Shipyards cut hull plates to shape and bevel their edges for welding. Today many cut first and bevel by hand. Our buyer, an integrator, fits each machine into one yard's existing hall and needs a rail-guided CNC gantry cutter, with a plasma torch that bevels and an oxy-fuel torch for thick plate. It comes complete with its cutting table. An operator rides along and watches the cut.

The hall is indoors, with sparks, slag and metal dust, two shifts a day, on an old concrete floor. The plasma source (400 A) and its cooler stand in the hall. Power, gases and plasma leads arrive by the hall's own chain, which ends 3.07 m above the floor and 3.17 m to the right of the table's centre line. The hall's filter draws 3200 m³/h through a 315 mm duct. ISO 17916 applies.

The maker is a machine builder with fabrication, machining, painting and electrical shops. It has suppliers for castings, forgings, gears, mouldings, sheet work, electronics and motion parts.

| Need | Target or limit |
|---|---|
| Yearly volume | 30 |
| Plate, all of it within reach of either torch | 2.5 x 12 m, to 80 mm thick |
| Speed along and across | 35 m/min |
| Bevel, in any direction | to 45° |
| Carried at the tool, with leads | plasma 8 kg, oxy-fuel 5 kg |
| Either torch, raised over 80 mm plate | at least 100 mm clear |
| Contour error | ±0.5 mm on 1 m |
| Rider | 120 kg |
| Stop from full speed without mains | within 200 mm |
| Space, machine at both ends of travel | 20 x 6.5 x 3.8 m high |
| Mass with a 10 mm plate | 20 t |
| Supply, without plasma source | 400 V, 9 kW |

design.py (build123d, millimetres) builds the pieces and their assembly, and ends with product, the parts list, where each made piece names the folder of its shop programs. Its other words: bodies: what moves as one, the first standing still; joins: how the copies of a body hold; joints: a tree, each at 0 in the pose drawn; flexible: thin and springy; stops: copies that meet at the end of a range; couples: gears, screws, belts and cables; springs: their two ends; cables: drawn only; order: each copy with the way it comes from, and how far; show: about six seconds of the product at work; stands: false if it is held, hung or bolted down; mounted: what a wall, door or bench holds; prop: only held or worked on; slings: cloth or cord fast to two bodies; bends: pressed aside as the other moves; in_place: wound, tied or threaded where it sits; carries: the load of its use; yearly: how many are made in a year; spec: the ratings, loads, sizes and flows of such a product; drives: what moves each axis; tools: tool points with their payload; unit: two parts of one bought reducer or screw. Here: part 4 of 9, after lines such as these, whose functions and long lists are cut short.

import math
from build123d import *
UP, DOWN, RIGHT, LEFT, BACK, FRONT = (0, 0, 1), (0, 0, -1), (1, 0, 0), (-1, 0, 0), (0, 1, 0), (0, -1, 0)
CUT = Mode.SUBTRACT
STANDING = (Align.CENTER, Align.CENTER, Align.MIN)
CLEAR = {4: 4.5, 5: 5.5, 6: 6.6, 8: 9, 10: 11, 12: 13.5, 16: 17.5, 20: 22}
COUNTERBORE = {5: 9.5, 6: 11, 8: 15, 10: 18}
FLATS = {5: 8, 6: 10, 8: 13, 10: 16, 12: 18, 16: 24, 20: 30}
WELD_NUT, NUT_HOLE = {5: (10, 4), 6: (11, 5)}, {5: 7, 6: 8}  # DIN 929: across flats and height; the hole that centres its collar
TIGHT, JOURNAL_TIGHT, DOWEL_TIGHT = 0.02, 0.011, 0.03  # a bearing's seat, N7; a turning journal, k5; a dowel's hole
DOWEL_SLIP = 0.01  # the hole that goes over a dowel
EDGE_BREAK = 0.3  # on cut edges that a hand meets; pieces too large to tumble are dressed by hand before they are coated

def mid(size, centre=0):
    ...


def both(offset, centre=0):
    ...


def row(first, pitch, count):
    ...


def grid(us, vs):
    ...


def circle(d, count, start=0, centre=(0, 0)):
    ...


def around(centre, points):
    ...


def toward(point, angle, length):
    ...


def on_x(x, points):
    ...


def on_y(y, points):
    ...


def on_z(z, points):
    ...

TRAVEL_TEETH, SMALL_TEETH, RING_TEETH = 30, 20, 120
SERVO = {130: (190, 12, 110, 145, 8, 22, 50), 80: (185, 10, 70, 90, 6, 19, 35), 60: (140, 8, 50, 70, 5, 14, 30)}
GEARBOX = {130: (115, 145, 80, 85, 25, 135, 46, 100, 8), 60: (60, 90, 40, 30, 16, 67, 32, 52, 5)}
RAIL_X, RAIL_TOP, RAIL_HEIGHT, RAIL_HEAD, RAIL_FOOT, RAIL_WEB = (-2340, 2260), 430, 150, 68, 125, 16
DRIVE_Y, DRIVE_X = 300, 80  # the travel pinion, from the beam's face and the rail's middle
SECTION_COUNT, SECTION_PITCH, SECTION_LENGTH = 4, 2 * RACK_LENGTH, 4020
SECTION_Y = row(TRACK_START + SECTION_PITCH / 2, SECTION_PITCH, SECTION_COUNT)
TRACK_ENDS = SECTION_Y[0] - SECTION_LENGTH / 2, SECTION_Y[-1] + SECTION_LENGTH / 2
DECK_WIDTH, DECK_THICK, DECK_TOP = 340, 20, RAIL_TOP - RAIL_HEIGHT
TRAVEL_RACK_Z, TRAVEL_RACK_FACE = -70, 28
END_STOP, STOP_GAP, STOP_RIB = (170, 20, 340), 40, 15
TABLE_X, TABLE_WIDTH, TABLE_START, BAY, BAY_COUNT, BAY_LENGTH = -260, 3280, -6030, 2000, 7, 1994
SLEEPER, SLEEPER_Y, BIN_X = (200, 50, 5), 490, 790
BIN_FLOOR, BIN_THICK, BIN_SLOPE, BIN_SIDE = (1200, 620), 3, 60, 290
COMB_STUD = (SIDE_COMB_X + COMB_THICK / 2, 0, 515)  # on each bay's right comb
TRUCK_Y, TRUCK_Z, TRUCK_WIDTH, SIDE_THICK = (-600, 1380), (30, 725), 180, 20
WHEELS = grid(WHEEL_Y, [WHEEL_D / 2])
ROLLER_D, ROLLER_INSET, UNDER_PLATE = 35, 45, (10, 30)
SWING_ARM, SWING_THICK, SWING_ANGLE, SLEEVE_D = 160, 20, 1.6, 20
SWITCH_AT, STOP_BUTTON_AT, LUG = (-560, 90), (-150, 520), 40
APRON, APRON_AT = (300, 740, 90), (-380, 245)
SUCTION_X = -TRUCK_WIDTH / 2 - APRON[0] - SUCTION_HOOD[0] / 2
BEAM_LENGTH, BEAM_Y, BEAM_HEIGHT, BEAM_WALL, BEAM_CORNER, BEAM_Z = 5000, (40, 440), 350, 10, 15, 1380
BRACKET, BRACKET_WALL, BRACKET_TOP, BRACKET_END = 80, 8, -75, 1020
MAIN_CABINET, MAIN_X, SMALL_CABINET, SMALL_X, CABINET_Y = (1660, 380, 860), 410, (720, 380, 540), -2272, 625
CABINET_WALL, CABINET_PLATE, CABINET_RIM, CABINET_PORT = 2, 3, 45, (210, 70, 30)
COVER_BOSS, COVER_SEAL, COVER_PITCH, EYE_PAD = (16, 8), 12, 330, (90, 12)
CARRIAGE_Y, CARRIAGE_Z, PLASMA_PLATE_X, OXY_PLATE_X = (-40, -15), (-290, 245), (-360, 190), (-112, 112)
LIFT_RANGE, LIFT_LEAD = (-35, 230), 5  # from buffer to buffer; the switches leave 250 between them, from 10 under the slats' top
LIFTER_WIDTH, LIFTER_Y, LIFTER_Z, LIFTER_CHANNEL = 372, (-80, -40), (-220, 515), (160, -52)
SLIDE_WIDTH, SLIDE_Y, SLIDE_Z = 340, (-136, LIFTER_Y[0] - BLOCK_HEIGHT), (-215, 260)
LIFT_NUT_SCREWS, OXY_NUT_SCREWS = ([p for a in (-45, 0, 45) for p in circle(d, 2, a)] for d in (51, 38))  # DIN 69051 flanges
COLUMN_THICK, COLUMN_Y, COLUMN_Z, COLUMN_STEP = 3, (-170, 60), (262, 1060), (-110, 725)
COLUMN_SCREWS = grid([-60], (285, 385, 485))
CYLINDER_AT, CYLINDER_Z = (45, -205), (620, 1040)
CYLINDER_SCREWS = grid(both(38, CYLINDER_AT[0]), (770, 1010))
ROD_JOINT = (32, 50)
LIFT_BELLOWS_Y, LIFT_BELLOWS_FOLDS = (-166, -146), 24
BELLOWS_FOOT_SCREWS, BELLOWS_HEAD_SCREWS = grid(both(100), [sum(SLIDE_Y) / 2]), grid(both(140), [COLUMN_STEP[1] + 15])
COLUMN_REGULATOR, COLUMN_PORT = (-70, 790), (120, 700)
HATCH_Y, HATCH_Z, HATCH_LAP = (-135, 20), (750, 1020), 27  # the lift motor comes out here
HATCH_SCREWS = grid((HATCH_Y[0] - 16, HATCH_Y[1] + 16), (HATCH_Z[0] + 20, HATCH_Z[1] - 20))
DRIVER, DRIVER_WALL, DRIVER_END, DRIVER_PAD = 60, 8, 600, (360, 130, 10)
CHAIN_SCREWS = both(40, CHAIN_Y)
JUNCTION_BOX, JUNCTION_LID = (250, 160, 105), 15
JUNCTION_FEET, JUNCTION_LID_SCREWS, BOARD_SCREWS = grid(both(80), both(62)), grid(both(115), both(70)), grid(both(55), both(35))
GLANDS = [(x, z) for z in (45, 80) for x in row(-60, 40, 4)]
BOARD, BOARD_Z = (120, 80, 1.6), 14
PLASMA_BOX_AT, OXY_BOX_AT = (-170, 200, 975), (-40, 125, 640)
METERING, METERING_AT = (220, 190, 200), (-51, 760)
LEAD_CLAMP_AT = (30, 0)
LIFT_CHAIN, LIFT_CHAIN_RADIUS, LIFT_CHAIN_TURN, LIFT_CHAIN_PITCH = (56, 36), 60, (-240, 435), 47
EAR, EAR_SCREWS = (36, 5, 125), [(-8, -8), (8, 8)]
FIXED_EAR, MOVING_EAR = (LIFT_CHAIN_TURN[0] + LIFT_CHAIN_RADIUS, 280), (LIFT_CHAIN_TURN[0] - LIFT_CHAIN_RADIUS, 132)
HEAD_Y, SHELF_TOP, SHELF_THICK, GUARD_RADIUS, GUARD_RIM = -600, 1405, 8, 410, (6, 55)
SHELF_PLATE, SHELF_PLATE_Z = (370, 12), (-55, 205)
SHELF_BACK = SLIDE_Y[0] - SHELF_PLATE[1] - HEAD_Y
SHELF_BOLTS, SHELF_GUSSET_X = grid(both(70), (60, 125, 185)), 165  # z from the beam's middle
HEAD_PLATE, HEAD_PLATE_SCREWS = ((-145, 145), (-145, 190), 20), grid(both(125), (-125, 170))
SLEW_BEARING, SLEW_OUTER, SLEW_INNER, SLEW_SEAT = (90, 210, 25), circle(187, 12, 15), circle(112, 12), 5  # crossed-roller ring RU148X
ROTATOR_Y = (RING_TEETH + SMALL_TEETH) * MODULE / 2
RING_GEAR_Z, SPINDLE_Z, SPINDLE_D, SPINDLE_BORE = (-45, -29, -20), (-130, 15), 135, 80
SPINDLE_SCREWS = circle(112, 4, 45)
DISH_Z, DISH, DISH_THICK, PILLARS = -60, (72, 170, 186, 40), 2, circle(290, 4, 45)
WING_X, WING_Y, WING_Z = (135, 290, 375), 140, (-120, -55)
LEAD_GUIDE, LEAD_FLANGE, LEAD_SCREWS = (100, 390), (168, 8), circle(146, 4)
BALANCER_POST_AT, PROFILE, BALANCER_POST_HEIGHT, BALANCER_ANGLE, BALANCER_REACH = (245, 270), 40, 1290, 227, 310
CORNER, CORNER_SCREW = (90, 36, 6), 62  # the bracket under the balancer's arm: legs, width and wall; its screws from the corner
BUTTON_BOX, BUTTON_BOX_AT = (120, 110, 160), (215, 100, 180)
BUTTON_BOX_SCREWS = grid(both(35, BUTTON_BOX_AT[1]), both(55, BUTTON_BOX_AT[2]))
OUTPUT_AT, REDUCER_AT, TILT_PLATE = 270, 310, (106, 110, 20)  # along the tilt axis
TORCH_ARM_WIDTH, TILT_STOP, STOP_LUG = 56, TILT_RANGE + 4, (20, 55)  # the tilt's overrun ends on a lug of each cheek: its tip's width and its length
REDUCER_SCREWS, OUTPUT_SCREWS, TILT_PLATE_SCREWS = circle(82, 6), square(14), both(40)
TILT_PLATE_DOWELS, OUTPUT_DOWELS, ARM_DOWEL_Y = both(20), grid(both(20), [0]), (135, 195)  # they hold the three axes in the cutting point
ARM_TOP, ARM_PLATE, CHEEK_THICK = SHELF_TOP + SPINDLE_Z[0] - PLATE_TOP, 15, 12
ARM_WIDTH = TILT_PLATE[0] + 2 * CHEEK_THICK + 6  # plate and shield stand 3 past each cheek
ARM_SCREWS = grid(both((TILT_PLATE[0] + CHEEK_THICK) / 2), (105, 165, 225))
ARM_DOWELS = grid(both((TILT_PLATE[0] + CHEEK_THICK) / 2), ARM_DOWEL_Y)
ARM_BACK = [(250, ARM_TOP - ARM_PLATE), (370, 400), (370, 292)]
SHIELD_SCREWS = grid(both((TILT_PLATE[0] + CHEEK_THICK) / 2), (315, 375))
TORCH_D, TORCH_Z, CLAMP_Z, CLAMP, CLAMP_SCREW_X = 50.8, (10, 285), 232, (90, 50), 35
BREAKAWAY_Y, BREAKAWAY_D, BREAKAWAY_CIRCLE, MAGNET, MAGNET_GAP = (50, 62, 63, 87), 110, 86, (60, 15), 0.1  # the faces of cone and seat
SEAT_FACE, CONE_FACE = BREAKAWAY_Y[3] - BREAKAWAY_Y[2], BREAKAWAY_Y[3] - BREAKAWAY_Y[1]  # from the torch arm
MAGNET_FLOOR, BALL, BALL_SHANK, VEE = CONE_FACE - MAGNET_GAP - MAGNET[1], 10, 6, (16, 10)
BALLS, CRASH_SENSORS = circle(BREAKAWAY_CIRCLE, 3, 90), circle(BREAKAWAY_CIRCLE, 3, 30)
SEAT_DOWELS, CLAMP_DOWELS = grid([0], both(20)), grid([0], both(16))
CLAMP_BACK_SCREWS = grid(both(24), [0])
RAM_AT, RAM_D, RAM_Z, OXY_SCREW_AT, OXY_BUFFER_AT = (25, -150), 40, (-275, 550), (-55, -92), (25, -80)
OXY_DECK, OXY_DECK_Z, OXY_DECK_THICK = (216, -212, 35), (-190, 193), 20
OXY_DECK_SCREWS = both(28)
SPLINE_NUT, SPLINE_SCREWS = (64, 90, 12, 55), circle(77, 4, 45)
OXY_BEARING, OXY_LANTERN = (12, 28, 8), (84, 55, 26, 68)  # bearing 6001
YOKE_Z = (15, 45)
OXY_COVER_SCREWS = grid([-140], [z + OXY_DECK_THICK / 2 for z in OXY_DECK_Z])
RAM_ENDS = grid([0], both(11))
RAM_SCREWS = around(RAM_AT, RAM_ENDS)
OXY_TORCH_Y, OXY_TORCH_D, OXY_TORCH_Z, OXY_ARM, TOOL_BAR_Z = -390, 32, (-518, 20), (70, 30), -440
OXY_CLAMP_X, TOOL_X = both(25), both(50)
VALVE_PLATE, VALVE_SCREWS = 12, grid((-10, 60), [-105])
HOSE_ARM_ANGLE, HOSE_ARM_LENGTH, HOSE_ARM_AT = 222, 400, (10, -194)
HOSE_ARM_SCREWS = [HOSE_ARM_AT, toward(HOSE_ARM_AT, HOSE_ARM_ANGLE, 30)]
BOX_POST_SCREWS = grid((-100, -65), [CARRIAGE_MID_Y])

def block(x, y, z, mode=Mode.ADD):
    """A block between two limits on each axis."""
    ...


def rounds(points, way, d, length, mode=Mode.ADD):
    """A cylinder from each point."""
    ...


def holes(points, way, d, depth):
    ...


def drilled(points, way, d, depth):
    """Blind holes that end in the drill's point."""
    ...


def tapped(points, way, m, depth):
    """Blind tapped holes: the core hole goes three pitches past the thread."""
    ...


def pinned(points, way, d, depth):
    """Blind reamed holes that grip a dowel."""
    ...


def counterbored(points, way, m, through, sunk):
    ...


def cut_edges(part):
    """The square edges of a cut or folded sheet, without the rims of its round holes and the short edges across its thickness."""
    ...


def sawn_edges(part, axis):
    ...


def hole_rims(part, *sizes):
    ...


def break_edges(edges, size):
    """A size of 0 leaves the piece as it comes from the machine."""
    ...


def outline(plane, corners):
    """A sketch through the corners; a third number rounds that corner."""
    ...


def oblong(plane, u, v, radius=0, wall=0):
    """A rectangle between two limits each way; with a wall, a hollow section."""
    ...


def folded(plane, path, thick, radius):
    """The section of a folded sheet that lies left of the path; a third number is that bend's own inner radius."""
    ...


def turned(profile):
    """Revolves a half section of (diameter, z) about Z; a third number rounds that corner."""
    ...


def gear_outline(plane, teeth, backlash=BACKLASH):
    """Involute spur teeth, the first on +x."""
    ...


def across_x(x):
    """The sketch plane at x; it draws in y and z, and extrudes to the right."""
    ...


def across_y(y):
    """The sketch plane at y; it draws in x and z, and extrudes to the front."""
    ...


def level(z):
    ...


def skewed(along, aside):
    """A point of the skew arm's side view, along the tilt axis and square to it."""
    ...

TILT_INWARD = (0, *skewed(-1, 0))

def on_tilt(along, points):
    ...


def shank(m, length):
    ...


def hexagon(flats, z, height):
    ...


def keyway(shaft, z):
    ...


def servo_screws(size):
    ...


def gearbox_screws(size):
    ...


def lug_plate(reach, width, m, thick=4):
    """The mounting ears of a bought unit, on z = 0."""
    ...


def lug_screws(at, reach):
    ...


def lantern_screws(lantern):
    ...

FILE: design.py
def make_lift_switch():
    """Its nose ends 2 from the slide's edge."""
    with BuildPart() as p:
        lug_plate(22, 14, 4)
        block(mid(28), (-16, 74), (0, 16))
        rounds([(0, 65, 0)], DOWN, 12, (LIFTER_WIDTH - SLIDE_WIDTH) / 2 - 2)
    return p.part


COLUMN_HALF = LIFTER_WIDTH / 2 + COLUMN_THICK
METERING_SCREWS = lug_screws(METERING_AT, METERING[0] / 2 + 12)


def make_column(edge_break=EDGE_BREAK):
    """Back and sides in one sheet; the sides reach further forward round the motor."""
    (front, back), (low, top) = COLUMN_Y, COLUMN_Z
    with BuildPart() as p:
        extrude(folded(level(low), [(COLUMN_HALF, front), (COLUMN_HALF, back), (-COLUMN_HALF, back), (-COLUMN_HALF, front)], COLUMN_THICK, 3), top - low)
        block(both(COLUMN_HALF), (front, COLUMN_STEP[0]), (low, COLUMN_STEP[1]), CUT)
        holes(on_x(-COLUMN_HALF, COLUMN_SCREWS), RIGHT, CLEAR[6], 2 * COLUMN_HALF)
        holes(on_y(back, METERING_SCREWS), FRONT, NUT_HOLE[6], COLUMN_THICK)
        holes(on_y(back, [COLUMN_PORT]), FRONT, 70, COLUMN_THICK)
        extrude(oblong(across_x(COLUMN_HALF), HATCH_Y, HATCH_Z, 10), -COLUMN_THICK, mode=CUT)
        holes(on_x(COLUMN_HALF, HATCH_SCREWS), LEFT, NUT_HOLE[5], COLUMN_THICK)
        break_edges(cut_edges(p.part), edge_break)
    return p.part


def make_column_hatch():
    with BuildPart() as p:
        extrude(oblong(Plane.YZ, (HATCH_Y[0] - HATCH_LAP, HATCH_Y[1] + HATCH_LAP), (HATCH_Z[0] - 12, HATCH_Z[1] + 12), 6), COLUMN_THICK)
        holes(on_x(0, HATCH_SCREWS), RIGHT, CLEAR[5], COLUMN_THICK)
    return p.part


def make_column_cap(edge_break=EDGE_BREAK):
    (front, back), top = COLUMN_Y, COLUMN_Z[1]
    with BuildPart() as p:
        extrude(folded(Plane.YZ, [(back - 7, top), (front, top), (front, COLUMN_STEP[1])], COLUMN_THICK, 3), LIFTER_WIDTH / 2, both=True)
        holes(on_y(front, CYLINDER_SCREWS), BACK, NUT_HOLE[6], COLUMN_THICK)
        holes(on_y(front, lug_screws(COLUMN_REGULATOR, 32) + BELLOWS_HEAD_SCREWS), BACK, NUT_HOLE[5], COLUMN_THICK)
        holes(on_z(top, lug_screws(LEAD_CLAMP_AT, 52)), DOWN, NUT_HOLE[6], COLUMN_THICK)
        break_edges(cut_edges(p.part), edge_break)
    return p.part


def make_driver_pad(edge_break=EDGE_BREAK):
    """It leads the chain driver's load into the column's corners."""
    with BuildPart() as p:
        extrude(oblong(Plane.XZ, mid(DRIVER_PAD[0]), mid(DRIVER_PAD[1]), 8), -DRIVER_PAD[2])
        break_edges(cut_edges(p.part), edge_break)
    return p.part


def make_chain_driver(edge_break=EDGE_BREAK):
    with BuildPart() as p:
        extrude(oblong(across_y(DRIVER_END), mid(DRIVER), (0, DRIVER), 2 * DRIVER_WALL, DRIVER_WALL), DRIVER_END - COLUMN_Y[1] - DRIVER_PAD[2])
        holes(on_z(0, grid([0], CHAIN_SCREWS)), UP, 8, DRIVER_WALL)
        break_edges(sawn_edges(p.part, Axis.Y), edge_break)
    return p.part


def make_chain_ear():
    """Takes one end of the lift's chain; it reaches along -z from between its screws."""
    width, thick, length = EAR
    with BuildPart() as p:
        extrude(oblong(Plane.YZ, mid(width), (width / 2 - length, width / 2), 3), -thick)
        holes(on_x(0, EAR_SCREWS), LEFT, 5, thick)
    return p.part


def make_lift_chain():
    """A small drag chain that stands beside the slide; x = 0 lies on its two ears."""
    (width, height), radius, (y, top) = LIFT_CHAIN, LIFT_CHAIN_RADIUS, LIFT_CHAIN_TURN
    ends = [(FIXED_EAR, 0), (MOVING_EAR, 180)]
    bars = [(*toward((y, top), a, radius), a) for a in row(0, 45, 5)]
    bars += [(u, z, a) for (u, low), a in ends for z in row(top - LIFT_CHAIN_PITCH, -LIFT_CHAIN_PITCH, int((top - low - 30) / LIFT_CHAIN_PITCH))]
    with BuildPart() as p:
        for x, tab in ((-4, -18), (-width, 18)):
            with BuildSketch(across_x(x)):
                with Locations((y, top)):
                    Circle(radius + height / 2)
                    Circle(radius - height / 2, mode=CUT)
                    Rectangle(4 * radius, 4 * radius, align=(Align.CENTER, Align.MAX), mode=CUT)
                for (u, low), _ in ends:
                    with Locations((u, top)):
                        Rectangle(height, top - low - tab, align=(Align.CENTER, Align.MAX))
            extrude(amount=4)
        with Locations(*[Pos(-width / 2, u, z) * Rot(a, 0, 0) * Pos(0, s, 0) for u, z, a in bars for s in both(height / 2 - 3.5)]):
            Box(width - 8, 4, 24)
        holes(on_x(0, LIFT_CHAIN_SCREWS), LEFT, CLEAR[5], 4)
    return p.part


LIFT_CHAIN_SCREWS = around(FIXED_EAR, [(-z, y) for y, z in EAR_SCREWS]) + around(MOVING_EAR, EAR_SCREWS)


def make_box_plate():
    """x = 0 carries the junction box."""
    with BuildPart() as p:
        block((0, 5), (COLUMN_Y[1] - PLASMA_BOX_AT[1], 125), mid(160))
        holes(on_x(0, JUNCTION_FEET), RIGHT, 5, 5)
    return p.part


def make_junction_box():
    """Die-cast enclosure with its floor on z = 0."""
    length, width, height = JUNCTION_BOX
    with BuildPart() as p:
        extrude(oblong(Plane.XY, mid(length), mid(width), 8), height)
        extrude(oblong(level(4), mid(length - 8), mid(width - 8), 4), height, mode=CUT)
        rounds(on_z(4, JUNCTION_LID_SCREWS), UP, 16, height - 4)
        rounds(on_z(4, BOARD_SCREWS), UP, 9, BOARD_Z - 4)
        holes(on_z(height, JUNCTION_LID_SCREWS), DOWN, 5, 14)
        holes(on_z(BOARD_Z, BOARD_SCREWS), DOWN, 4, 9)
        holes(on_z(0, JUNCTION_FEET), UP, CLEAR[5], 4)
        rounds(on_y(-width / 2, GLANDS), FRONT, 26, 16)  # cable glands; those not used have a blank
        holes(on_y(4 - width / 2, GLANDS), FRONT, 14, 20)
    return p.part


def make_junction_lid():
    length, width, _ = JUNCTION_BOX
    with BuildPart() as p:
        extrude(oblong(Plane.XY, mid(length), mid(width), 8), JUNCTION_LID)
        extrude(oblong(Plane.XY, mid(length - 40), mid(width - 8), 4), JUNCTION_LID - 3, mode=CUT)
        counterbored(on_z(JUNCTION_LID, JUNCTION_LID_SCREWS), DOWN, 5, JUNCTION_LID, 6)
    return p.part


def make_sensor_board():
    """Divides the arc voltage for the height control, and passes on the head's switches."""
    with BuildPart() as p:
        Box(*BOARD, align=STANDING)
        holes(on_z(0, BOARD_SCREWS), UP, 4.3, BOARD[2])
    return p.part


def make_balance_cylinder():
    """Air cylinder that carries about half of the head's weight, 630 N at 6 bar; z as on the column."""
    low, top = CYLINDER_Z
    back = COLUMN_Y[0] - CYLINDER_AT[1]
    with BuildPart() as p:
        turned([(0, low), (58, low), (58, low + 30), (50, low + 30), (50, top - 15), (58, top - 15), (58, top), (0, top)])
        for z in sorted({z for _, z in CYLINDER_SCREWS}):
            block(mid(30), (15, back), mid(24, z))
            block(mid(96), (back - 6, back), mid(24, z))
        holes([(0, 0, low)], UP, 16.08, 30)
        holes([(0, 0, low + 25)], UP, 40.08, top - low - 45)
        holes(on_y(back, [(x - CYLINDER_AT[0], z) for x, z in CYLINDER_SCREWS]), FRONT, CLEAR[6], 6)
    return p.part


ROD_LUG_Z = SHELF_TOP - BEAM_Z + SHELF_PLATE_Z[1]


def make_cylinder_rod():
    piston, end = CYLINDER_Z[0] + 30 - LIFT_RANGE[0], ROD_LUG_Z + ROD_JOINT[1]
    with BuildPart() as p:
        turned([(0, end - 20), (12, end - 20), (12, end), (16, end), (16, piston), (40, piston), (40, piston + 20), (0, piston + 20)])
    return p.part


def make_rod_joint():  # its ball and sliding plate are inside
    """Floating joint: it lets the rod stand 2 aside of the lug, and lean 5 degrees."""
    d, length = ROD_JOINT
    with BuildPart() as p:
        shank(12, 12)
        hexagon(FLATS[12], 0, 7)
        rounds([(0, 0, 7)], UP, d, length - 21)
        hexagon(FLATS[12], length - 14, 14)
        holes([(0, 0, length)], DOWN, 12, 23)
    return p.part


def make_lift_bellows():
    """Folded cover over the ball screw and the rails, from the slide up to the column's cap."""
    (front, back), low, top, half = LIFT_BELLOWS_Y, SLIDE_Z[1], COLUMN_STEP[1] - 3, LIFTER_WIDTH / 2
    depth, rear, step = back - front, COLUMN_STEP[0] - 2, (top - low - 3) / (2 * LIFT_BELLOWS_FOLDS)
    pleats = [(k % 2 * (depth - 2), low + 3 + k * step) for k in range(2 * LIFT_BELLOWS_FOLDS + 1)]
    wall = pleats + [(u + 1.5, z) for u, z in pleats[::-1]]
    with BuildPart() as p:
        extrude(outline(Plane.YZ, [(front + u, z) for u, z in wall]), half - 1, both=True)
        for side in (-1, 1):
            extrude(outline(across_y(rear), [(side * (half - u), z) for u, z in wall]), rear - front + 1, dir=FRONT)
        block(both(half), (front - 1, rear), (low, low + 3))
        block(both(85), (back + 2, rear), (low, low + 3), CUT)
        block(both(half), (COLUMN_Y[0] - 3, back), (top, top + 3))
        block(both(half), (COLUMN_Y[0] - 3, COLUMN_Y[0]), (top, top + 30))
        holes(on_z(low, BELLOWS_FOOT_SCREWS), UP, CLEAR[5], 3)
        holes(on_y(COLUMN_Y[0], BELLOWS_HEAD_SCREWS), FRONT, CLEAR[5], 3)
    return p.part


def make_lead_clamp():
    with BuildPart() as p:
        lug_plate(52, 36, 6)
        block(mid(40), mid(36), (0, 25))
        rounds([(0, -18, 55)], BACK, 80, 36)
        holes([(0, -18, 55)], BACK, 54, 36)
    return p.part


# ---------------------------------------------------------------- bevel head

GUARD_OPENING = math.degrees(math.asin(SHELF_PLATE[0] / 2 / (GUARD_RADIUS - GUARD_RIM[0])))


def make_shelf(edge_break=EDGE_BREAK):
    with BuildPart() as p:
        with BuildSketch():
            Circle(GUARD_RADIUS - GUARD_RIM[0] - 0.05)
            Rectangle(SHELF_PLATE[0], SHELF_BACK, align=(Align.CENTER, Align.MIN))
            Circle(128, mode=CUT)
            with Locations((0, ROTATOR_Y)):
                Circle(38, mode=CUT)
        extrude(amount=-SHELF_THICK)
        holes(on_z(0, HEAD_PLATE_SCREWS), DOWN, 8, SHELF_THICK)
        holes(on_z(0, PILLARS), DOWN, 6, SHELF_THICK)
        holes(on_z(0, [BALANCER_POST_AT]), DOWN, CLEAR[12], SHELF_THICK)
        break_edges(cut_edges(p.part), edge_break)
    return p.part


def make_guard_rim():
    thick, height = GUARD_RIM
    with BuildPart() as p:
        revolve(oblong(Plane.XZ.rotated((0, 0, 91 + GUARD_OPENING)), (GUARD_RADIUS - thick, GUARD_RADIUS), (-height, 0)), Axis.Z, 358 - 2 * GUARD_OPENING)
    return p.part


def make_shelf_back(edge_break=EDGE_BREAK):
    with BuildPart() as p:
        extrude(oblong(Plane.XZ, mid(SHELF_PLATE[0]), SHELF_PLATE_Z, 4), -SHELF_PLATE[1])
        holes(on_y(0, [(x, z + BEAM_Z - SHELF_TOP) for x, z in SHELF_BOLTS]), BACK, CLEAR[10], SHELF_PLATE[1])
        break_edges(cut_edges(p.part), edge_break)
    return p.part


def make_shelf_gusset(edge_break=EDGE_BREAK):
    with BuildPart() as p:
        extrude(outline(Plane.YZ, [(0, 0), (0, 190), (-25, 190), (-400, 12), (-400, 0)]), 4, both=True)
        break_edges(cut_edges(p.part), edge_break)
    return p.part


def make_shelf_wing():
    """A rib under the shelf, out to the guard's rim."""
    (inner, foot, outer), (low, knee) = WING_X, WING_Z
    with BuildPart() as p:
        extrude(outline(Plane.XZ, [(inner, -SHELF_THICK), (inner, low), (foot, low), (outer, knee), (outer, -SHELF_THICK)]), 4, both=True)
    return p.part


def make_rod_lug():
    reach = CYLINDER_AT[1] - HEAD_Y - SHELF_BACK
    with BuildPart() as p:
        block(mid(50), (reach - 25, 0), (-12, 0))
        holes([(0, reach, 0)], DOWN, 12, 12)
    return p.part


def make_button_plate():
    x, y, z = BUTTON_BOX_AT
    with BuildPart() as p:
        extrude(oblong(across_x(x - 6), mid(BUTTON_BOX[1], y), (0, z + BUTTON_BOX[2] / 2), 3), 6)
        holes(on_x(x - 6, BUTTON_BOX_SCREWS), RIGHT, CLEAR[5], 6)
    return p.part


def make_button_box():
    """Emergency stop, a jog lever and a button face the front; x = 0 lies on its plate."""
    width, depth, height = BUTTON_BOX
    with BuildPart() as p:
        extrude(oblong(across_y(depth / 2), (0, width), mid(height), 6), depth)
        for x, z, d, length in ((90, 45, 20, 14), (35, -10, 28, 10), (35, -10, 12, 40), (90, -10, 22, 12)):
            rounds([(x, -depth / 2, z)], FRONT, d, length)
        rounds([(90, -depth / 2 - 14, 45)], FRONT, 40, 12)
        holes(on_x(0, [(y - BUTTON_BOX_AT[1], z - BUTTON_BOX_AT[2]) for y, z in BUTTON_BOX_SCREWS]), RIGHT, 5, 12)
    return p.part


def rotator_screws():
    return [(x, y + ROTATOR_Y) for x, y in gearbox_screws(60)]


def make_head_plate():
    x, y, thick = HEAD_PLATE
    with BuildPart() as p:
        extrude(oblong(Plane.XY, x, y, 20), thick)
        holes([(0, 0, 0)], UP, 130, thick)
        holes([(0, 0, 0)], UP, SLEW_BEARING[1] + 0.2, SLEW_SEAT)
        holes([(0, 0, 0)], UP, 156, SLEW_SEAT + 1)
        holes([(0, ROTATOR_Y, 0)], UP, GEARBOX[60][2], thick)
        counterbored(on_z(0, rotator_screws()), UP, 5, thick, 8)
        holes(on_z(0, HEAD_PLATE_SCREWS), UP, CLEAR[8], thick)
        holes(on_z(0, SLEW_OUTER), UP, 8, thick)
        holes(on_z(thick, LEAD_SCREWS), DOWN, 6, thick)
    return p.part


def make_slew_outer():
    _, d, width = SLEW_BEARING
    with BuildPart() as p:
        turned([(148.1, 0), (d, 0), (d, width), (148.1, width), (148.1, width / 2 + 6.05), (160.2, width / 2), (148.1, width / 2 - 6.05)])
        counterbored(on_z(0, SLEW_OUTER), UP, 8, width, 9)
    return p.part


def make_slew_inner():
    bore, _, width = SLEW_BEARING
    with BuildPart() as p:
        turned([(bore, 0), (148, 0), (148, width / 2 - 6), (160, width / 2), (148, width / 2 + 6), (148, width), (bore, width)])
        counterbored(on_z(width, SLEW_INNER), DOWN, 8, width, 9)
    return p.part


def make_ring_gear():
    low, teeth, hub = RING_GEAR_Z
    with BuildPart() as p:
        extrude(gear_outline(Plane.XY, RING_TEETH), teeth - low)
        rounds([(0, 0, 0)], UP, 140, hub - low)
        holes([(0, 0, 0)], UP, SLEW_BEARING[0], hub - low)
        holes(on_z(0, SLEW_INNER), UP, CLEAR[8], hub - low)
    return p.part


def make_spindle():
    (low, top), shoulder, pilot = SPINDLE_Z, RING_GEAR_Z[0], SLEW_BEARING[0] - 0.03
    with BuildPart() as p:
        turned([(SPINDLE_BORE, low - 6), (pilot - 2, low - 6), (pilot, low - 5), (pilot, low), (SPINDLE_D - 2, low), (SPINDLE_D, low + 1), (SPINDLE_D, shoulder), (pilot, shoulder), (pilot, top - 1), (pilot - 2, top), (SPINDLE_BORE, top)])
        tapped(on_z(shoulder, SLEW_INNER), DOWN, 8, 17)
        tapped(on_z(low, SPINDLE_SCREWS), UP, 8, 17)
    return p.part


def make_spatter_dish():
    """It covers the gears under the shelf; z = 0 is its underside."""
    hole, flat, rim, rise = DISH
    with BuildPart() as p:
        revolve(folded(Plane.XZ, [(hole, 0), (flat, 0), (rim, rise)], DISH_THICK, 20), Axis.Z)
        holes(on_z(0, PILLARS), UP, CLEAR[6], DISH_THICK)
    return p.part


PILLAR_LENGTH = -SHELF_THICK - DISH_Z - DISH_THICK


def make_pillar(m, length):
    with BuildPart() as p:
        shank(m, 8)
        hexagon(FLATS[m], 0, length)
        holes([(0, 0, length)], DOWN, m, 14)
    return p.part


def make_lead_flange():
    with BuildPart() as p:
        rounds([(0, 0, 0)], UP, *LEAD_FLANGE)
        holes([(0, 0, 0)], UP, LEAD_GUIDE[0] - 8, LEAD_FLANGE[1])
        holes(on_z(0, LEAD_SCREWS), UP, CLEAR[6], LEAD_FLANGE[1])
    return p.part


def make_lead_guide(edge_break=EDGE_BREAK):
    d, height = LEAD_GUIDE
    with BuildPart() as p:
        rounds([(0, 0, 0)], UP, d, height)
        holes([(0, 0, 0)], UP, d - 8, height)
        break_edges(sawn_edges(p.part, Axis.Z), edge_break)
    return p.part


LEAD_COLLAR, LEAD_COLLAR_Z = (120, 25), (190, 390)


def make_lead_collar():
    (d, height), bore = LEAD_COLLAR, LEAD_GUIDE[0] + 0.4
    with BuildPart() as p:
        turned([(bore, 0), (d - 4, 0), (d, 2), (d, height - 2), (d - 4, height), (bore, height)])
        holes([(0, -d / 2, height / 2)], BACK, 6, d / 2)
    return p.part


def slotted_profile(plane):
    """Aluminium profile 40 x 40 with four slots."""
    with BuildSketch(plane) as sketch:
        RectangleRounded(PROFILE, PROFILE, 3)
        with PolarLocations(PROFILE / 2, 4):
            Rectangle(14, 8, mode=CUT)
    return sketch.sketch


def make_balancer_post():
    with BuildPart() as p:
        extrude(slotted_profile(Plane.XY), BALANCER_POST_HEIGHT)
        tapped([(0, 0, 0)], UP, 12, 26)
        tapped([(0, 0, BALANCER_POST_HEIGHT)], DOWN, 12, 26)
        holes([(PROFILE / 2, 0, BALANCER_POST_HEIGHT - CORNER_SCREW)], LEFT, CLEAR[8], PROFILE)
    return p.part


def make_balancer_arm(edge_break=EDGE_BREAK):
    """x = 0 lies over the post."""
    with BuildPart() as p:
        extrude(slotted_profile(across_x(-90)), BALANCER_REACH + 120)
        holes([(0, 0, -PROFILE / 2)], UP, CLEAR[12], PROFILE)
        holes([(BALANCER_REACH, 0, -PROFILE / 2)], UP, CLEAR[10], PROFILE)
        holes([(PROFILE / 2 + CORNER_SCREW, 0, -PROFILE / 2)], UP, CLEAR[8], PROFILE)
        break_edges(sawn_edges(p.part, Axis.X), edge_break)
    return p.part


def make_corner_bracket():
    """Its legs run from the corner along +x and -z, with a rib on each side."""
    leg, width, wall = CORNER
    with BuildPart() as p:
        extrude(outline(Plane.XZ, [(0, 0), (leg, 0), (leg, -wall), (wall, -leg), (0, -leg)]), width / 2, both=True)
        block((wall, leg), mid(width - 8), (-leg, -wall), CUT)
        holes([(CORNER_SCREW, 0, 0)], DOWN, CLEAR[8], wall)
        holes([(0, 0, -CORNER_SCREW)], RIGHT, CLEAR[8], wall)
    return p.part


def make_balancer():
    """Spring balancer with its rope and the ring for the torch lead; it hangs from z = 0."""
    with BuildPart() as p:
        rounds([(0, 0, 0)], DOWN, 26, 24)
        extrude(outline(across_y(22), [(-28, -20, 10), (28, -20, 10), (56, -70, 50), (24, -150, 12), (-24, -150, 12), (-56, -70, 50)]), 44)
        rounds([(0, -30, -75)], BACK, 78, 60)
        rounds([(0, 0, -148)], DOWN, 4, 120)
        rounds([(0, 0, -165)], DOWN, 14, 14)
        with Locations(Plane.XZ.shift_origin((0, 0, -315))):
            Torus(50, 7)
        holes([(0, 0, 0)], DOWN, 10, 23)
    return p.part


# ---------------------------------------------------------------- skew arm and torch


def make_arm_plate():
    with BuildPart() as p:
        extrude(oblong(Plane.XY, mid(ARM_WIDTH), (-70, ARM_BACK[0][0]), 4), -ARM_PLATE)
        holes([(0, 0, 0)], DOWN, SLEW_BEARING[0], ARM_PLATE)
        holes(on_z(0, SPINDLE_SCREWS), DOWN, CLEAR[8], ARM_PLATE)
        counterbored(on_z(0, ARM_SCREWS), DOWN, 6, ARM_PLATE, 7)
        holes(on_z(0, ARM_DOWELS), DOWN, 6 + DOWEL_SLIP, ARM_PLATE)
    return p.part


CHEEK_SCREWS, CHEEK_DOWELS = ([skewed(REDUCER_AT + TILT_PLATE[2] / 2, e) for e in spots] for spots in (TILT_PLATE_SCREWS, TILT_PLATE_DOWELS))


def make_arm_cheek():
    top, half, stop = ARM_BACK[0][1], TILT_PLATE[1] / 2, math.radians(TILT_STOP)
    tip, flank = REDUCER_AT - STOP_LUG[1], (TILT_PLATE[0] * math.cos(stop) - TORCH_ARM_WIDTH) / (2 * math.sin(stop))
    lug = [skewed(tip, flank - STOP_LUG[0]), skewed(tip, flank), (*skewed(REDUCER_AT, flank), 10)]
    with BuildPart() as p:
        extrude(outline(Plane.YZ, [skewed(REDUCER_AT, -half), *lug, skewed(REDUCER_AT, half), (150, 470, 60), (80, top - 15), (80, top), *ARM_BACK]), CHEEK_THICK / 2, both=True)
        holes(on_x(-CHEEK_THICK / 2, CHEEK_SCREWS), RIGHT, CLEAR[6], CHEEK_THICK)
        holes(on_x(-CHEEK_THICK / 2, CHEEK_DOWELS), RIGHT, 6 + DOWEL_SLIP, CHEEK_THICK)
        pinned(on_z(top, grid([0], ARM_DOWEL_Y)), DOWN, 6, 12)
        tapped(on_z(top, [(0, y) for _, y in ARM_SCREWS[:3]]), DOWN, 6, 14)
        tapped([(0, ARM_BACK[1][0], z) for _, z in SHIELD_SCREWS[:2]], FRONT, 5, 11)
    return p.part


def make_arm_shield(edge_break=EDGE_BREAK):
    (y0, z0), (y1, z1), (y2, z2) = ARM_BACK
    with BuildPart() as p:
        extrude(folded(Plane.YZ, [(y0 + 5, z0 - 5), (y1, z1 + 2), (y2, z2 - 1), (y2 - 85, z2 - 86)], 1.5, 2), ARM_WIDTH / 2, both=True)
        holes(on_y(y1, SHIELD_SCREWS), BACK, CLEAR[5], 2)
        break_edges(cut_edges(p.part), edge_break)
    return p.part


def make_tilt_plate():
    """z = 0 carries the reducer; the motor stands on the other face."""
    width, length, thick = TILT_PLATE
    _, _, pilot, _, m, _, _ = SERVO[60]
    with BuildPart() as p:
        block(mid(width), mid(length), (0, thick))
        holes([(0, 0, 0)], UP, pilot, thick)
        holes(on_z(0, REDUCER_SCREWS + servo_screws(60)), UP, m, thick)
        for side in (LEFT, RIGHT):
            tapped(on_x(-side[0] * width / 2, grid(TILT_PLATE_SCREWS, [thick / 2])), side, 6, 16)
            pinned(on_x(-side[0] * width / 2, grid(TILT_PLATE_DOWELS, [thick / 2])), side, 6, 12)
    return p.part


def make_circular_spline():
    """Housing of the strain-wave gear, size 20, with its crossed-roller bearing."""
    with BuildPart() as p:
        turned([(20.1, 3), (49.97, 3), (49.97, 0), (93, 0), (93, -20), (70, -20), (70, -34), (56.08, -34), (56.08, -28.1), (62, -28.1), (62, -21.9), (52, -21.9), (52, -1.9), (20.1, -1.9)])
        holes(on_z(0, REDUCER_SCREWS), DOWN, CLEAR[5], 20)
    return p.part


def make_flexspline():
    face = OUTPUT_AT - REDUCER_AT
    with BuildPart() as p:
        turned([(0, face), (56, face), (56, -28), (61.9, -28), (61.9, -22), (51, -22), (51, -3), (49, -3), (49, -12.1), (44, -12.1), (44, -22), (0, -22)])
        holes(on_z(face, OUTPUT_SCREWS), UP, 6, 12)
        drilled(on_z(face, OUTPUT_DOWELS), UP, 5 + DOWEL_SLIP, 9)
    return p.part


def make_wave_generator():
    *_, shaft, out = SERVO[60]
    end = TILT_PLATE[2] - out
    with BuildPart() as p:
        turned([(0, end), (shaft, end), (shaft, 12), (20, 12), (20, -2), (48.9, -2), (48.9, -12), (0, -12)])
        keyway(shaft, (end, 12))
    return p.part


def make_torch_arm():
    foot, low, top = BREAKAWAY_Y[3], CLAMP_Z - 34, CLAMP_Z + 38
    under = OUTPUT_AT - 20
    with BuildPart() as p:
        extrude(outline(Plane.YZ, [skewed(OUTPUT_AT, -30), (OUTPUT_AT * math.sqrt(2) - top, top), (foot, top), (foot, low), (under * math.sqrt(2) - low, low, 12), skewed(under, -30)]), TORCH_ARM_WIDTH / 2, both=True)
        holes(on_tilt(OUTPUT_AT, OUTPUT_SCREWS), TILT_INWARD, CLEAR[6], 22)
        pinned(on_tilt(OUTPUT_AT, OUTPUT_DOWELS), TILT_INWARD, 5, 13)  # blind, so that the flange shuts the pins in
        tapped([(0, foot, CLAMP_Z)], BACK, 8, 18)
        pinned(on_y(foot, around((0, CLAMP_Z), SEAT_DOWELS)), BACK, 6, 10)
    return p.part


def make_breakaway_seat():
    """z = 0 lies on the torch arm. It holds the magnet, three vees, and a sensor between each two of them."""
    pocket = MAGNET[0] + 0.5
    with BuildPart() as p:
        turned([(CLEAR[8], 0), (BREAKAWAY_D, 0), (BREAKAWAY_D, SEAT_FACE - 1), (BREAKAWAY_D - 2, SEAT_FACE), (pocket, SEAT_FACE), (pocket, MAGNET_FLOOR), (CLEAR[8], MAGNET_FLOOR)])
        holes(on_z(0, BALLS), UP, BALL - DOWEL_TIGHT, SEAT_FACE)
        holes(on_z(SEAT_FACE, BALLS), DOWN, VEE[0] + 0.5, VEE[1])
        holes(on_z(0, CRASH_SENSORS), UP, 8, SEAT_FACE)
        holes(on_z(0, SEAT_DOWELS), UP, 6 + DOWEL_SLIP, SEAT_FACE)
    return p.part


def make_breakaway_cone():
    """z = 0 is the face that the magnet draws. Only its three balls touch the seat: they stay down to 19 Nm, 85 N at the torch's tip."""
    height = BREAKAWAY_Y[1] - BREAKAWAY_Y[0]
    with BuildPart() as p:
        turned([(0, 0), (BREAKAWAY_D - 2, 0), (BREAKAWAY_D, 1), (BREAKAWAY_D, height - 4), (BREAKAWAY_D - 8, height), (0, height)])
        counterbored(on_z(0, CLAMP_BACK_SCREWS), UP, 6, height, 7)
        holes(on_z(0, BALLS), UP, BALL_SHANK - DOWEL_TIGHT, height)
        holes(on_z(0, CLAMP_DOWELS), UP, 6 + DOWEL_SLIP, height)
    return p.part


def make_ball_pin():
    """z = 0 is the ball's centre, and the shoulder that it is pressed home to."""
    with BuildPart() as p:
        with BuildSketch(Plane.XZ):
            with BuildLine():
                Polyline((BALL / 2, 0), (BALL_SHANK / 2, 0), (BALL_SHANK / 2, 9.5), (BALL_SHANK / 2 - 0.5, 10), (0, 10), (0, -BALL / 2))
                RadiusArc((0, -BALL / 2), (BALL / 2, 0), -BALL / 2)
            make_face()
        revolve(axis=Axis.Z)
    return p.part


def make_vee_pin():
    """z = 0 is its top; the 90 degree groove runs along x."""
    (d, height), depth = VEE, BALL / math.sqrt(2) - (CONE_FACE - SEAT_FACE)
    with BuildPart() as p:
        turned([(0, 0), (d, 0), (d, -height), (BALL, -height), (BALL, -height - 11.5), (BALL - 1, -height - 12), (0, -height - 12)])
        extrude(outline(Plane.YZ, [(-depth, 0), (0, -depth), (depth, 0)]), d, both=True, mode=CUT)
    return p.part


def make_pot_magnet():
    with BuildPart() as p:
        turned([(CLEAR[8], 0), (MAGNET[0], 0), (MAGNET[0], MAGNET[1]), (COUNTERBORE[8], MAGNET[1]), (COUNTERBORE[8], 6), (CLEAR[8], 6)])
    return p.part


CLAMP_GAP = 1


def make_torch_clamp():
    """From the torch's axis; it reaches back to the breakaway."""
    width, height = CLAMP
    with BuildPart() as p:
        extrude(outline(Plane.XY, [(-width / 2, CLAMP_GAP), (width / 2, CLAMP_GAP), (width / 2, 35), (34, BREAKAWAY_Y[0]), (-34, BREAKAWAY_Y[0]), (-width / 2, 35)]), height / 2, both=True)
        holes([(0, 0, -height / 2)], UP, TORCH_D, height)
        tapped(on_y(CLAMP_GAP, grid(both(CLAMP_SCREW_X), both(14))), BACK, 6, 19)
        tapped(on_y(BREAKAWAY_Y[0], CLAMP_BACK_SCREWS), FRONT, 6, 18)
        pinned(on_y(BREAKAWAY_Y[0], CLAMP_DOWELS), FRONT, 6, 12)
    return p.part


def make_torch_cap():
    with BuildPart() as p:
        extrude(outline(Plane.XY, [(-CLAMP[0] / 2, -CLAMP_GAP), (CLAMP[0] / 2, -CLAMP_GAP), (CLAMP[0] / 2, -36, 3), (-CLAMP[0] / 2, -36, 3)]), CLAMP[1] / 2, both=True)
        holes([(0, 0, -CLAMP[1] / 2)], UP, TORCH_D, CLAMP[1])
        counterbored(on_y(-36, grid(both(CLAMP_SCREW_X), both(14))), BACK, 6, 36, 18)
    return p.part


def make_plasma_torch():
    """400 A machine torch: pointed bevel shield, retaining cap, quick-disconnect ring and short sleeve. Its collar sits on the clamp, and so sets the tip."""
    (tip, top), collar = TORCH_Z, CLAMP_Z + CLAMP[1] / 2
    with BuildPart() as p:
        turned([(0, tip), (8, tip), (32, tip + 22), (42, tip + 45), (42, 70), (48, 72), (48, 112), (56, 114), (56, 160), (TORCH_D, 162), (TORCH_D, collar), (60, collar), (60, top - 8), (52, top), (0, top)])
    return p.part

def make_lead_liner():
    """Bell mouth in the spindle's lower end, so that the torch lead bends at 170 radius at full bevel and meets no edge; z = 0 is the spindle's end."""
    bore, rim = SPINDLE_BORE - 6, SLEW_BEARING[0] - 1
    with BuildPart() as p:
        turned([(bore + 2, 30), (SPINDLE_BORE - 2, 30), (SPINDLE_BORE, 28), (SPINDLE_BORE, 0), (rim, 0), (rim, -10), (rim + 7, -10), (rim + 7, -22), (bore, -22, 10), (bore, 27)])
    return p.part


# ---------------------------------------------------------------- oxy-fuel station


def oxy_deck():
    """What the upper and the lower deck share; it stands on z = 0."""
    (width, front, corner), back = OXY_DECK, CARRIAGE_Y[0]
    half = [(width / 2, back), (width / 2, front + corner), (width / 2 - corner, front)]
    extrude(outline(Plane.XY, half + [(-x, y) for x, y in half[::-1]]), OXY_DECK_THICK)
    holes(on_z(0, [RAM_AT]), UP, SPLINE_NUT[0], OXY_DECK_THICK)
    holes(on_z(0, around(RAM_AT, SPLINE_SCREWS)), UP, 6, OXY_DECK_THICK)
    holes(on_z(0, [OXY_SCREW_AT]), UP, OXY_BEARING[1] - 4, OXY_DECK_THICK)
    tapped(on_y(back, grid(OXY_DECK_SCREWS, [OXY_DECK_THICK / 2])), FRONT, 8, 16)
    for side in (LEFT, RIGHT):
        tapped([(-side[0] * width / 2, OXY_COVER_SCREWS[0][0], OXY_DECK_THICK / 2)], side, 5, 10)


def make_upper_deck():
    with BuildPart() as p:
        oxy_deck()
        holes(on_z(OXY_DECK_THICK, [OXY_SCREW_AT]), DOWN, OXY_BEARING[1], 2 * OXY_BEARING[2])
        holes(on_z(0, around(OXY_SCREW_AT, lantern_screws(OXY_LANTERN))), UP, 5, OXY_DECK_THICK)
    return p.part


def make_lower_deck():
    with BuildPart() as p:
        oxy_deck()
        holes(on_z(OXY_DECK_THICK, [OXY_SCREW_AT]), DOWN, OXY_BEARING[1] - TIGHT, OXY_BEARING[2] + 2)
        holes(on_z(0, [OXY_BUFFER_AT]), UP, 8, OXY_DECK_THICK)
    return p.part


def make_oxy_cover(edge_break=EDGE_BREAK):
    (width, front, corner), back = OXY_DECK, CARRIAGE_Y[0] - 2
    half = [(width / 2, back), (width / 2, front + corner - 1), (width / 2 - corner, front - 1)]
    with BuildPart() as p:
        extrude(folded(level(OXY_DECK_Z[0]), half + [(-x, y) for x, y in half[::-1]], 2, 2), OXY_DECK_Z[1] + OXY_DECK_THICK - OXY_DECK_Z[0])
        holes(on_x(-width, OXY_COVER_SCREWS), RIGHT, CLEAR[5], 2 * width)
        break_edges(cut_edges(p.part), edge_break)
    return p.part


def spline_section(plane, play=0):
    """The ball spline's shaft: round, with a flat on each side."""
    with BuildSketch(plane) as sketch:
        Circle(RAM_D / 2 + play)
        Rectangle(RAM_D - 4 + 2 * play, 2 * RAM_D, mode=Mode.INTERSECT)
    return sketch.sketch


def make_spline_shaft():
    with BuildPart() as p:
        extrude(spline_section(level(RAM_Z[0])), RAM_Z[1] - RAM_Z[0])
        holes(on_z(RAM_Z[0], RAM_ENDS), UP, 8, 20)
        holes(on_z(RAM_Z[1], RAM_ENDS), DOWN, 8, 20)
    return p.part


def make_spline_nut():
    d, rim, thick, length = SPLINE_NUT
    with BuildPart() as p:
        rounds([(0, 0, 0)], UP, rim, thick)
        rounds([(0, 0, 0)], DOWN, d - 0.03, length - thick)
        extrude(spline_section(level(thick), 0.04), -length, mode=CUT)
        counterbored(on_z(thick, SPLINE_SCREWS), DOWN, 6, thick, 6)
    return p.part


def make_yoke():
    """Ties the ram to the ball nut; it stands on z = 0."""
    height = YOKE_Z[1] - YOKE_Z[0]
    (x, y), (u, v) = RAM_AT, OXY_SCREW_AT
    with BuildPart() as p:
        extrude(outline(Plane.XY, [(u - 28, v + 28, 10), (x + 34, v + 28, 10), (x + 34, y - 34, 10), (x - 34, y - 34, 10), (u - 28, v - 28, 10)]), height)
        holes([(x, y, 0)], UP, RAM_D + 0.05, height)
        holes([(u, v, 0)], UP, 28, height)
        tapped(on_z(height, around(OXY_SCREW_AT, OXY_NUT_SCREWS)), DOWN, 5, 12)
        holes([(x + 34, y, z) for z in both(7, height / 2)], LEFT, 8, 34)
    return p.part


def make_bellows(d, bore, length, folds):
    step = length / folds
    outside = [(d - 22 * (k % 2 == 0), k * step / 2) for k in range(2 * folds + 1)]
    with BuildPart() as p:
        turned(outside + [(bore, length), (bore, length - 2)] + [(w - 4, min(max(z, 2), length - 2)) for w, z in outside[::-1]] + [(bore, 2), (bore, 0)])
    return p.part


def half_clamp(width, back, height):
    """The rear half of a split clamp on the oxy-fuel torch, from its axis."""
    extrude(oblong(Plane.XY, mid(width), (CLAMP_GAP, back), 3), height)
    holes([(0, 0, 0)], UP, OXY_TORCH_D, height)
    tapped(on_y(CLAMP_GAP, grid(OXY_CLAMP_X, [height / 2])), BACK, 6, 15)


def make_oxy_arm():
    width, height = OXY_ARM
    with BuildPart() as p:
        half_clamp(width, OXY_BUFFER_AT[1] + 15 - OXY_TORCH_Y, height)
        counterbored(on_z(0, [(0, y - OXY_TORCH_Y) for _, y in RAM_SCREWS]), UP, 8, height, 10)
        extrude(oblong(Plane.XY, mid(36), (50, 190), 12), height, mode=CUT)
    return p.part


TOOL_Y, TOOL_D = 16, 14
PILOT_INLET_Z = both(10, OXY_TORCH_Z[0] + 175)


def make_tool_bar():
    """Carries the pilot burner and the height sensor beside the torch."""
    height = OXY_ARM[1]
    with BuildPart() as p:
        half_clamp(150, 34, height)
        holes(on_z(0, grid(TOOL_X, [TOOL_Y])), UP, TOOL_D + 0.03, height)
        for side in (LEFT, RIGHT):
            holes([(-side[0] * 75, TOOL_Y, height / 2)], side, 6, 25)
    return p.part


def make_oxy_cap():
    width, height = OXY_ARM
    with BuildPart() as p:
        extrude(oblong(Plane.XY, mid(width), (-26, -CLAMP_GAP), 3), height)
        holes([(0, 0, 0)], UP, OXY_TORCH_D, height)
        counterbored(on_y(-26, grid(OXY_CLAMP_X, [height / 2])), BACK, 6, 26, 8)
    return p.part


OXY_INLETS = circle(30, 3, 90)


def make_oxy_torch():
    """Machine cutting torch: nozzle, 32 barrel, valve body and three flashback arrestors."""
    tip, top = OXY_TORCH_Z
    with BuildPart() as p:
        turned([(0, tip), (9, tip), (15, tip + 35), (26, tip + 37), (26, tip + 60), (OXY_TORCH_D, tip + 62), (OXY_TORCH_D, top - 170), (52, top - 165), (52, top - 100), (0, top - 100)])
        rounds(on_z(top - 100, OXY_INLETS), UP, 20, 100)
        for way in (LEFT, RIGHT, FRONT):
            rounds([(0, 0, top - 130)], way, 12, 45)
            rounds([(45 * way[0], 45 * way[1], top - 130)], way, 26, 14)
    return p.part


def make_pilot_burner():
    """Its two gases come in through flashback arrestors, and mix in its tip."""
    tip = OXY_TORCH_Z[0] + 10
    with BuildPart() as p:
        turned([(0, tip), (8, tip), (TOOL_D, tip + 30), (TOOL_D, tip + 190), (0, tip + 190)])
        rounds(on_y(0, grid([0], PILOT_INLET_Z)), FRONT, 12, 35)
    return p.part


def make_height_sensor():
    """Capacitive ring round the nozzle, on its stem."""
    low, reach = OXY_TORCH_Z[0] + 2, (-TOOL_X[0], -TOOL_Y)
    with BuildPart() as p:
        rounds([(0, 0, low)], UP, TOOL_D, 200)
        rounds([(*reach, low)], UP, 96, 4)
        holes([(*reach, low)], UP, 62, 4)
    return p.part


def make_valve_plate():
    with BuildPart() as p:
        extrude(oblong(Plane.XY, (-28, 80), (-228, -90), 8), VALVE_PLATE)
        counterbored(on_z(VALVE_PLATE, RAM_SCREWS), DOWN, 8, VALVE_PLATE, 8.5)
        holes(on_z(0, VALVE_SCREWS + HOSE_ARM_SCREWS), UP, 6, VALVE_PLATE)
    return p.part


VALVE_X = row(-10, 35, 3)
PILOT_VALVE_Y = both(13, -147)


def make_valve_block():
    """Solenoid valves for cutting oxygen, heating oxygen and fuel, and two small ones for the pilot burner's oxygen and fuel."""
    with BuildPart() as p:
        block((-27, 79), (-175, -92), (0, 6))
        block((-27, 79), (-172, -122), (6, 60))
        rounds(on_z(60, grid(VALVE_X, [-147])), UP, 30, 55)
        rounds(on_z(115, grid(VALVE_X, [-147])), UP, 14, 22)
        rounds(on_y(-172, grid(VALVE_X, [42])), FRONT, 18, 26)
        rounds(on_x(79, grid(PILOT_VALVE_Y, [35])), RIGHT, 22, 30)
        holes(on_z(0, VALVE_SCREWS), UP, CLEAR[6], 6)
    return p.part


def make_hose_arm(edge_break=EDGE_BREAK):
    """Along x, from its first screw; the hoses pass its three holes."""
    with BuildPart() as p:
        block((-12, HOSE_ARM_LENGTH), mid(25), (0, 20))
        holes(on_z(0, [(0, 0), (math.dist(*HOSE_ARM_SCREWS), 0)]), UP, CLEAR[6], 20)
        holes(on_z(0, grid(row(HOSE_ARM_LENGTH - 110, 25, 3), [0])), UP, 17, 20)
        break_edges(cut_edges(p.part) + hole_rims(p.part, 17), edge_break)
    return p.part


def make_box_post(edge_break=EDGE_BREAK):
    """It stands on the carriage's top edge and carries the grey junction box."""
    x, y, z = OXY_BOX_AT
    foot = CARRIAGE_Z[1]
    with BuildPart() as p:
        extrude(folded(across_y(y + 125), [(-112, foot), (x + 5, foot), (x + 5, z + 80)], 5, 5), y + 125 - CARRIAGE_Y[0])
        extrude(outline(across_x(-120), [(20, foot - 1), (20, foot + 60), (y + 125, z - 110), (y + 126, z - 110), (y + 126, foot - 1)]), 120, mode=CUT)
        holes(on_z(foot, BOX_POST_SCREWS), UP, CLEAR[8], 5)
        holes(on_x(x, around((y, z), JUNCTION_FEET)), RIGHT, 5, 5)
        break_edges(cut_edges(p.part), edge_break)
    return p.part


# ---------------------------------------------------------------- where the sub-assemblies stand


def at(frames, points, turn=Location()):
    """A place at each point of each frame."""
    return [frame * Pos(*point) * turn for frame in (frames if isinstance(frames, list) else [frames]) for point in points]


def facing(way):
    """Turns a piece's +z that way, and keeps its x level."""
    return Location(Plane((0, 0, 0), RIGHT if abs(way[2]) > 0.999 else Vector(UP).cross(Vector(way)), way))


def driven(frames, points, way):
    """The places of screws that go in that way."""
    return at(frames, points, facing(tuple(-v for v in way)))


HALF_TURN = Rot(0, 0, 180)
ORIGIN = [(0, 0, 0)]
SECTIONS = [Pos(x, y, 0) * turn for x, turn in zip(RAIL_X, (Location(), HALF_TURN)) for y in SECTION_Y]
TRACK_STOPS = [Pos(x, y, 0) * turn for x in RAIL_X for y, turn in zip(TRACK_ENDS, (Location(), HALF_TURN))]
RAIL_JOINTS = [Pos(x, y + SECTION_PITCH / 2, RAIL_TOP + TRAVEL_RACK_Z) * turn * Pos(-RAIL_WEB / 2, 0, 0) for x, turn in zip(RAIL_X, (Location(), HALF_TURN)) for y in SECTION_Y[:-1]]
TRACK_EARTHS = driven(TRACK_STOPS[1::2], [(0, -STOP_GAP - END_STOP[1], DECK_TOP + 40)], BACK)
BAYS = [Pos(TABLE_X, y, 0) for y in row(TABLE_START + BAY / 2, BAY, BAY_COUNT)]
BAY_EDGES = [bay * turn for bay in BAYS for turn in (Location(), HALF_TURN)]
BINS = at(BAYS, on_z(SLEEPER[1], grid(both(BIN_X), both(SLEEPER_Y - 5))))
BIN_SIDES = [place * turn * Pos(0, BIN_FLOOR[1] / 2, 2 * BIN_THICK) * Rot(BIN_SLOPE, 0, 0) for place in BINS for turn in (Location(), HALF_TURN)]
COMB_STUDS = driven(BAYS, [COMB_STUD], LEFT)
TRUCKS = LEFT_TRUCK, RIGHT_TRUCK = [Pos(x, 0, RAIL_TOP) for x in RAIL_X]
INWARD = (1, -1)
TRUCK_ENDS = [t * Pos(0, y, 0) * turn for t in TRUCKS for y, turn in zip(TRUCK_Y, (Location(), HALF_TURN))]
AXLES = [t * Pos(0, y, z) * facing((-s, 0, 0)) for t, s in zip(TRUCKS, INWARD) for y, z in WHEELS]
DRIVES = [LEFT_TRUCK * Pos(DRIVE_X, DRIVE_Y, 0), RIGHT_TRUCK * Pos(-DRIVE_X, DRIVE_Y, 0) * HALF_TURN]
TRAVEL_GEARS = at(DRIVES, [(0, 0, UNDER_PLATE[1] + SWING_THICK)])
TRAVEL_MOTORS = at(TRAVEL_GEARS, [(0, 0, GEARBOX[130][1])])
DRIVE_COVERS = at(DRIVES, [(TRUCK_WIDTH / 2 - DRIVE_X, 0, 0)])
SWITCH = LEFT_TRUCK * Pos(-TRUCK_WIDTH / 2, *SWITCH_AT) * facing(LEFT)
STOP_BUTTONS = [t * Pos(-s * TRUCK_WIDTH / 2, *STOP_BUTTON_AT) * facing((-s, 0, 0)) for t, s in zip(TRUCKS, INWARD)]
SUCTION = RIGHT_TRUCK * Pos(SUCTION_X, *APRON_AT)
BEAM = Pos(0, 0, BEAM_Z)
BEAM_END = BEAM * Pos(BEAM_LENGTH / 2, sum(BEAM_Y) / 2, 0)
MAIN, SMALL = (BEAM * Pos(x, CABINET_Y, BRACKET_TOP) for x in (MAIN_X, SMALL_X))
COVER = SMALL * Pos(0, SMALL_CABINET[1] + CABINET_PLATE + COVER_BOSS[1], 0)
DOOR_MIDDLE = MAIN * Pos(MAIN_CABINET[0] / 2, MAIN_CABINET[1], MAIN_CABINET[2] / 2)
POST_LUGS = [DOOR_MIDDLE * Rot(0, turn, 0) * Pos(0, 0, CABINET_RIM - MAIN_CABINET[2] / 2) for turn in (0, 180)]
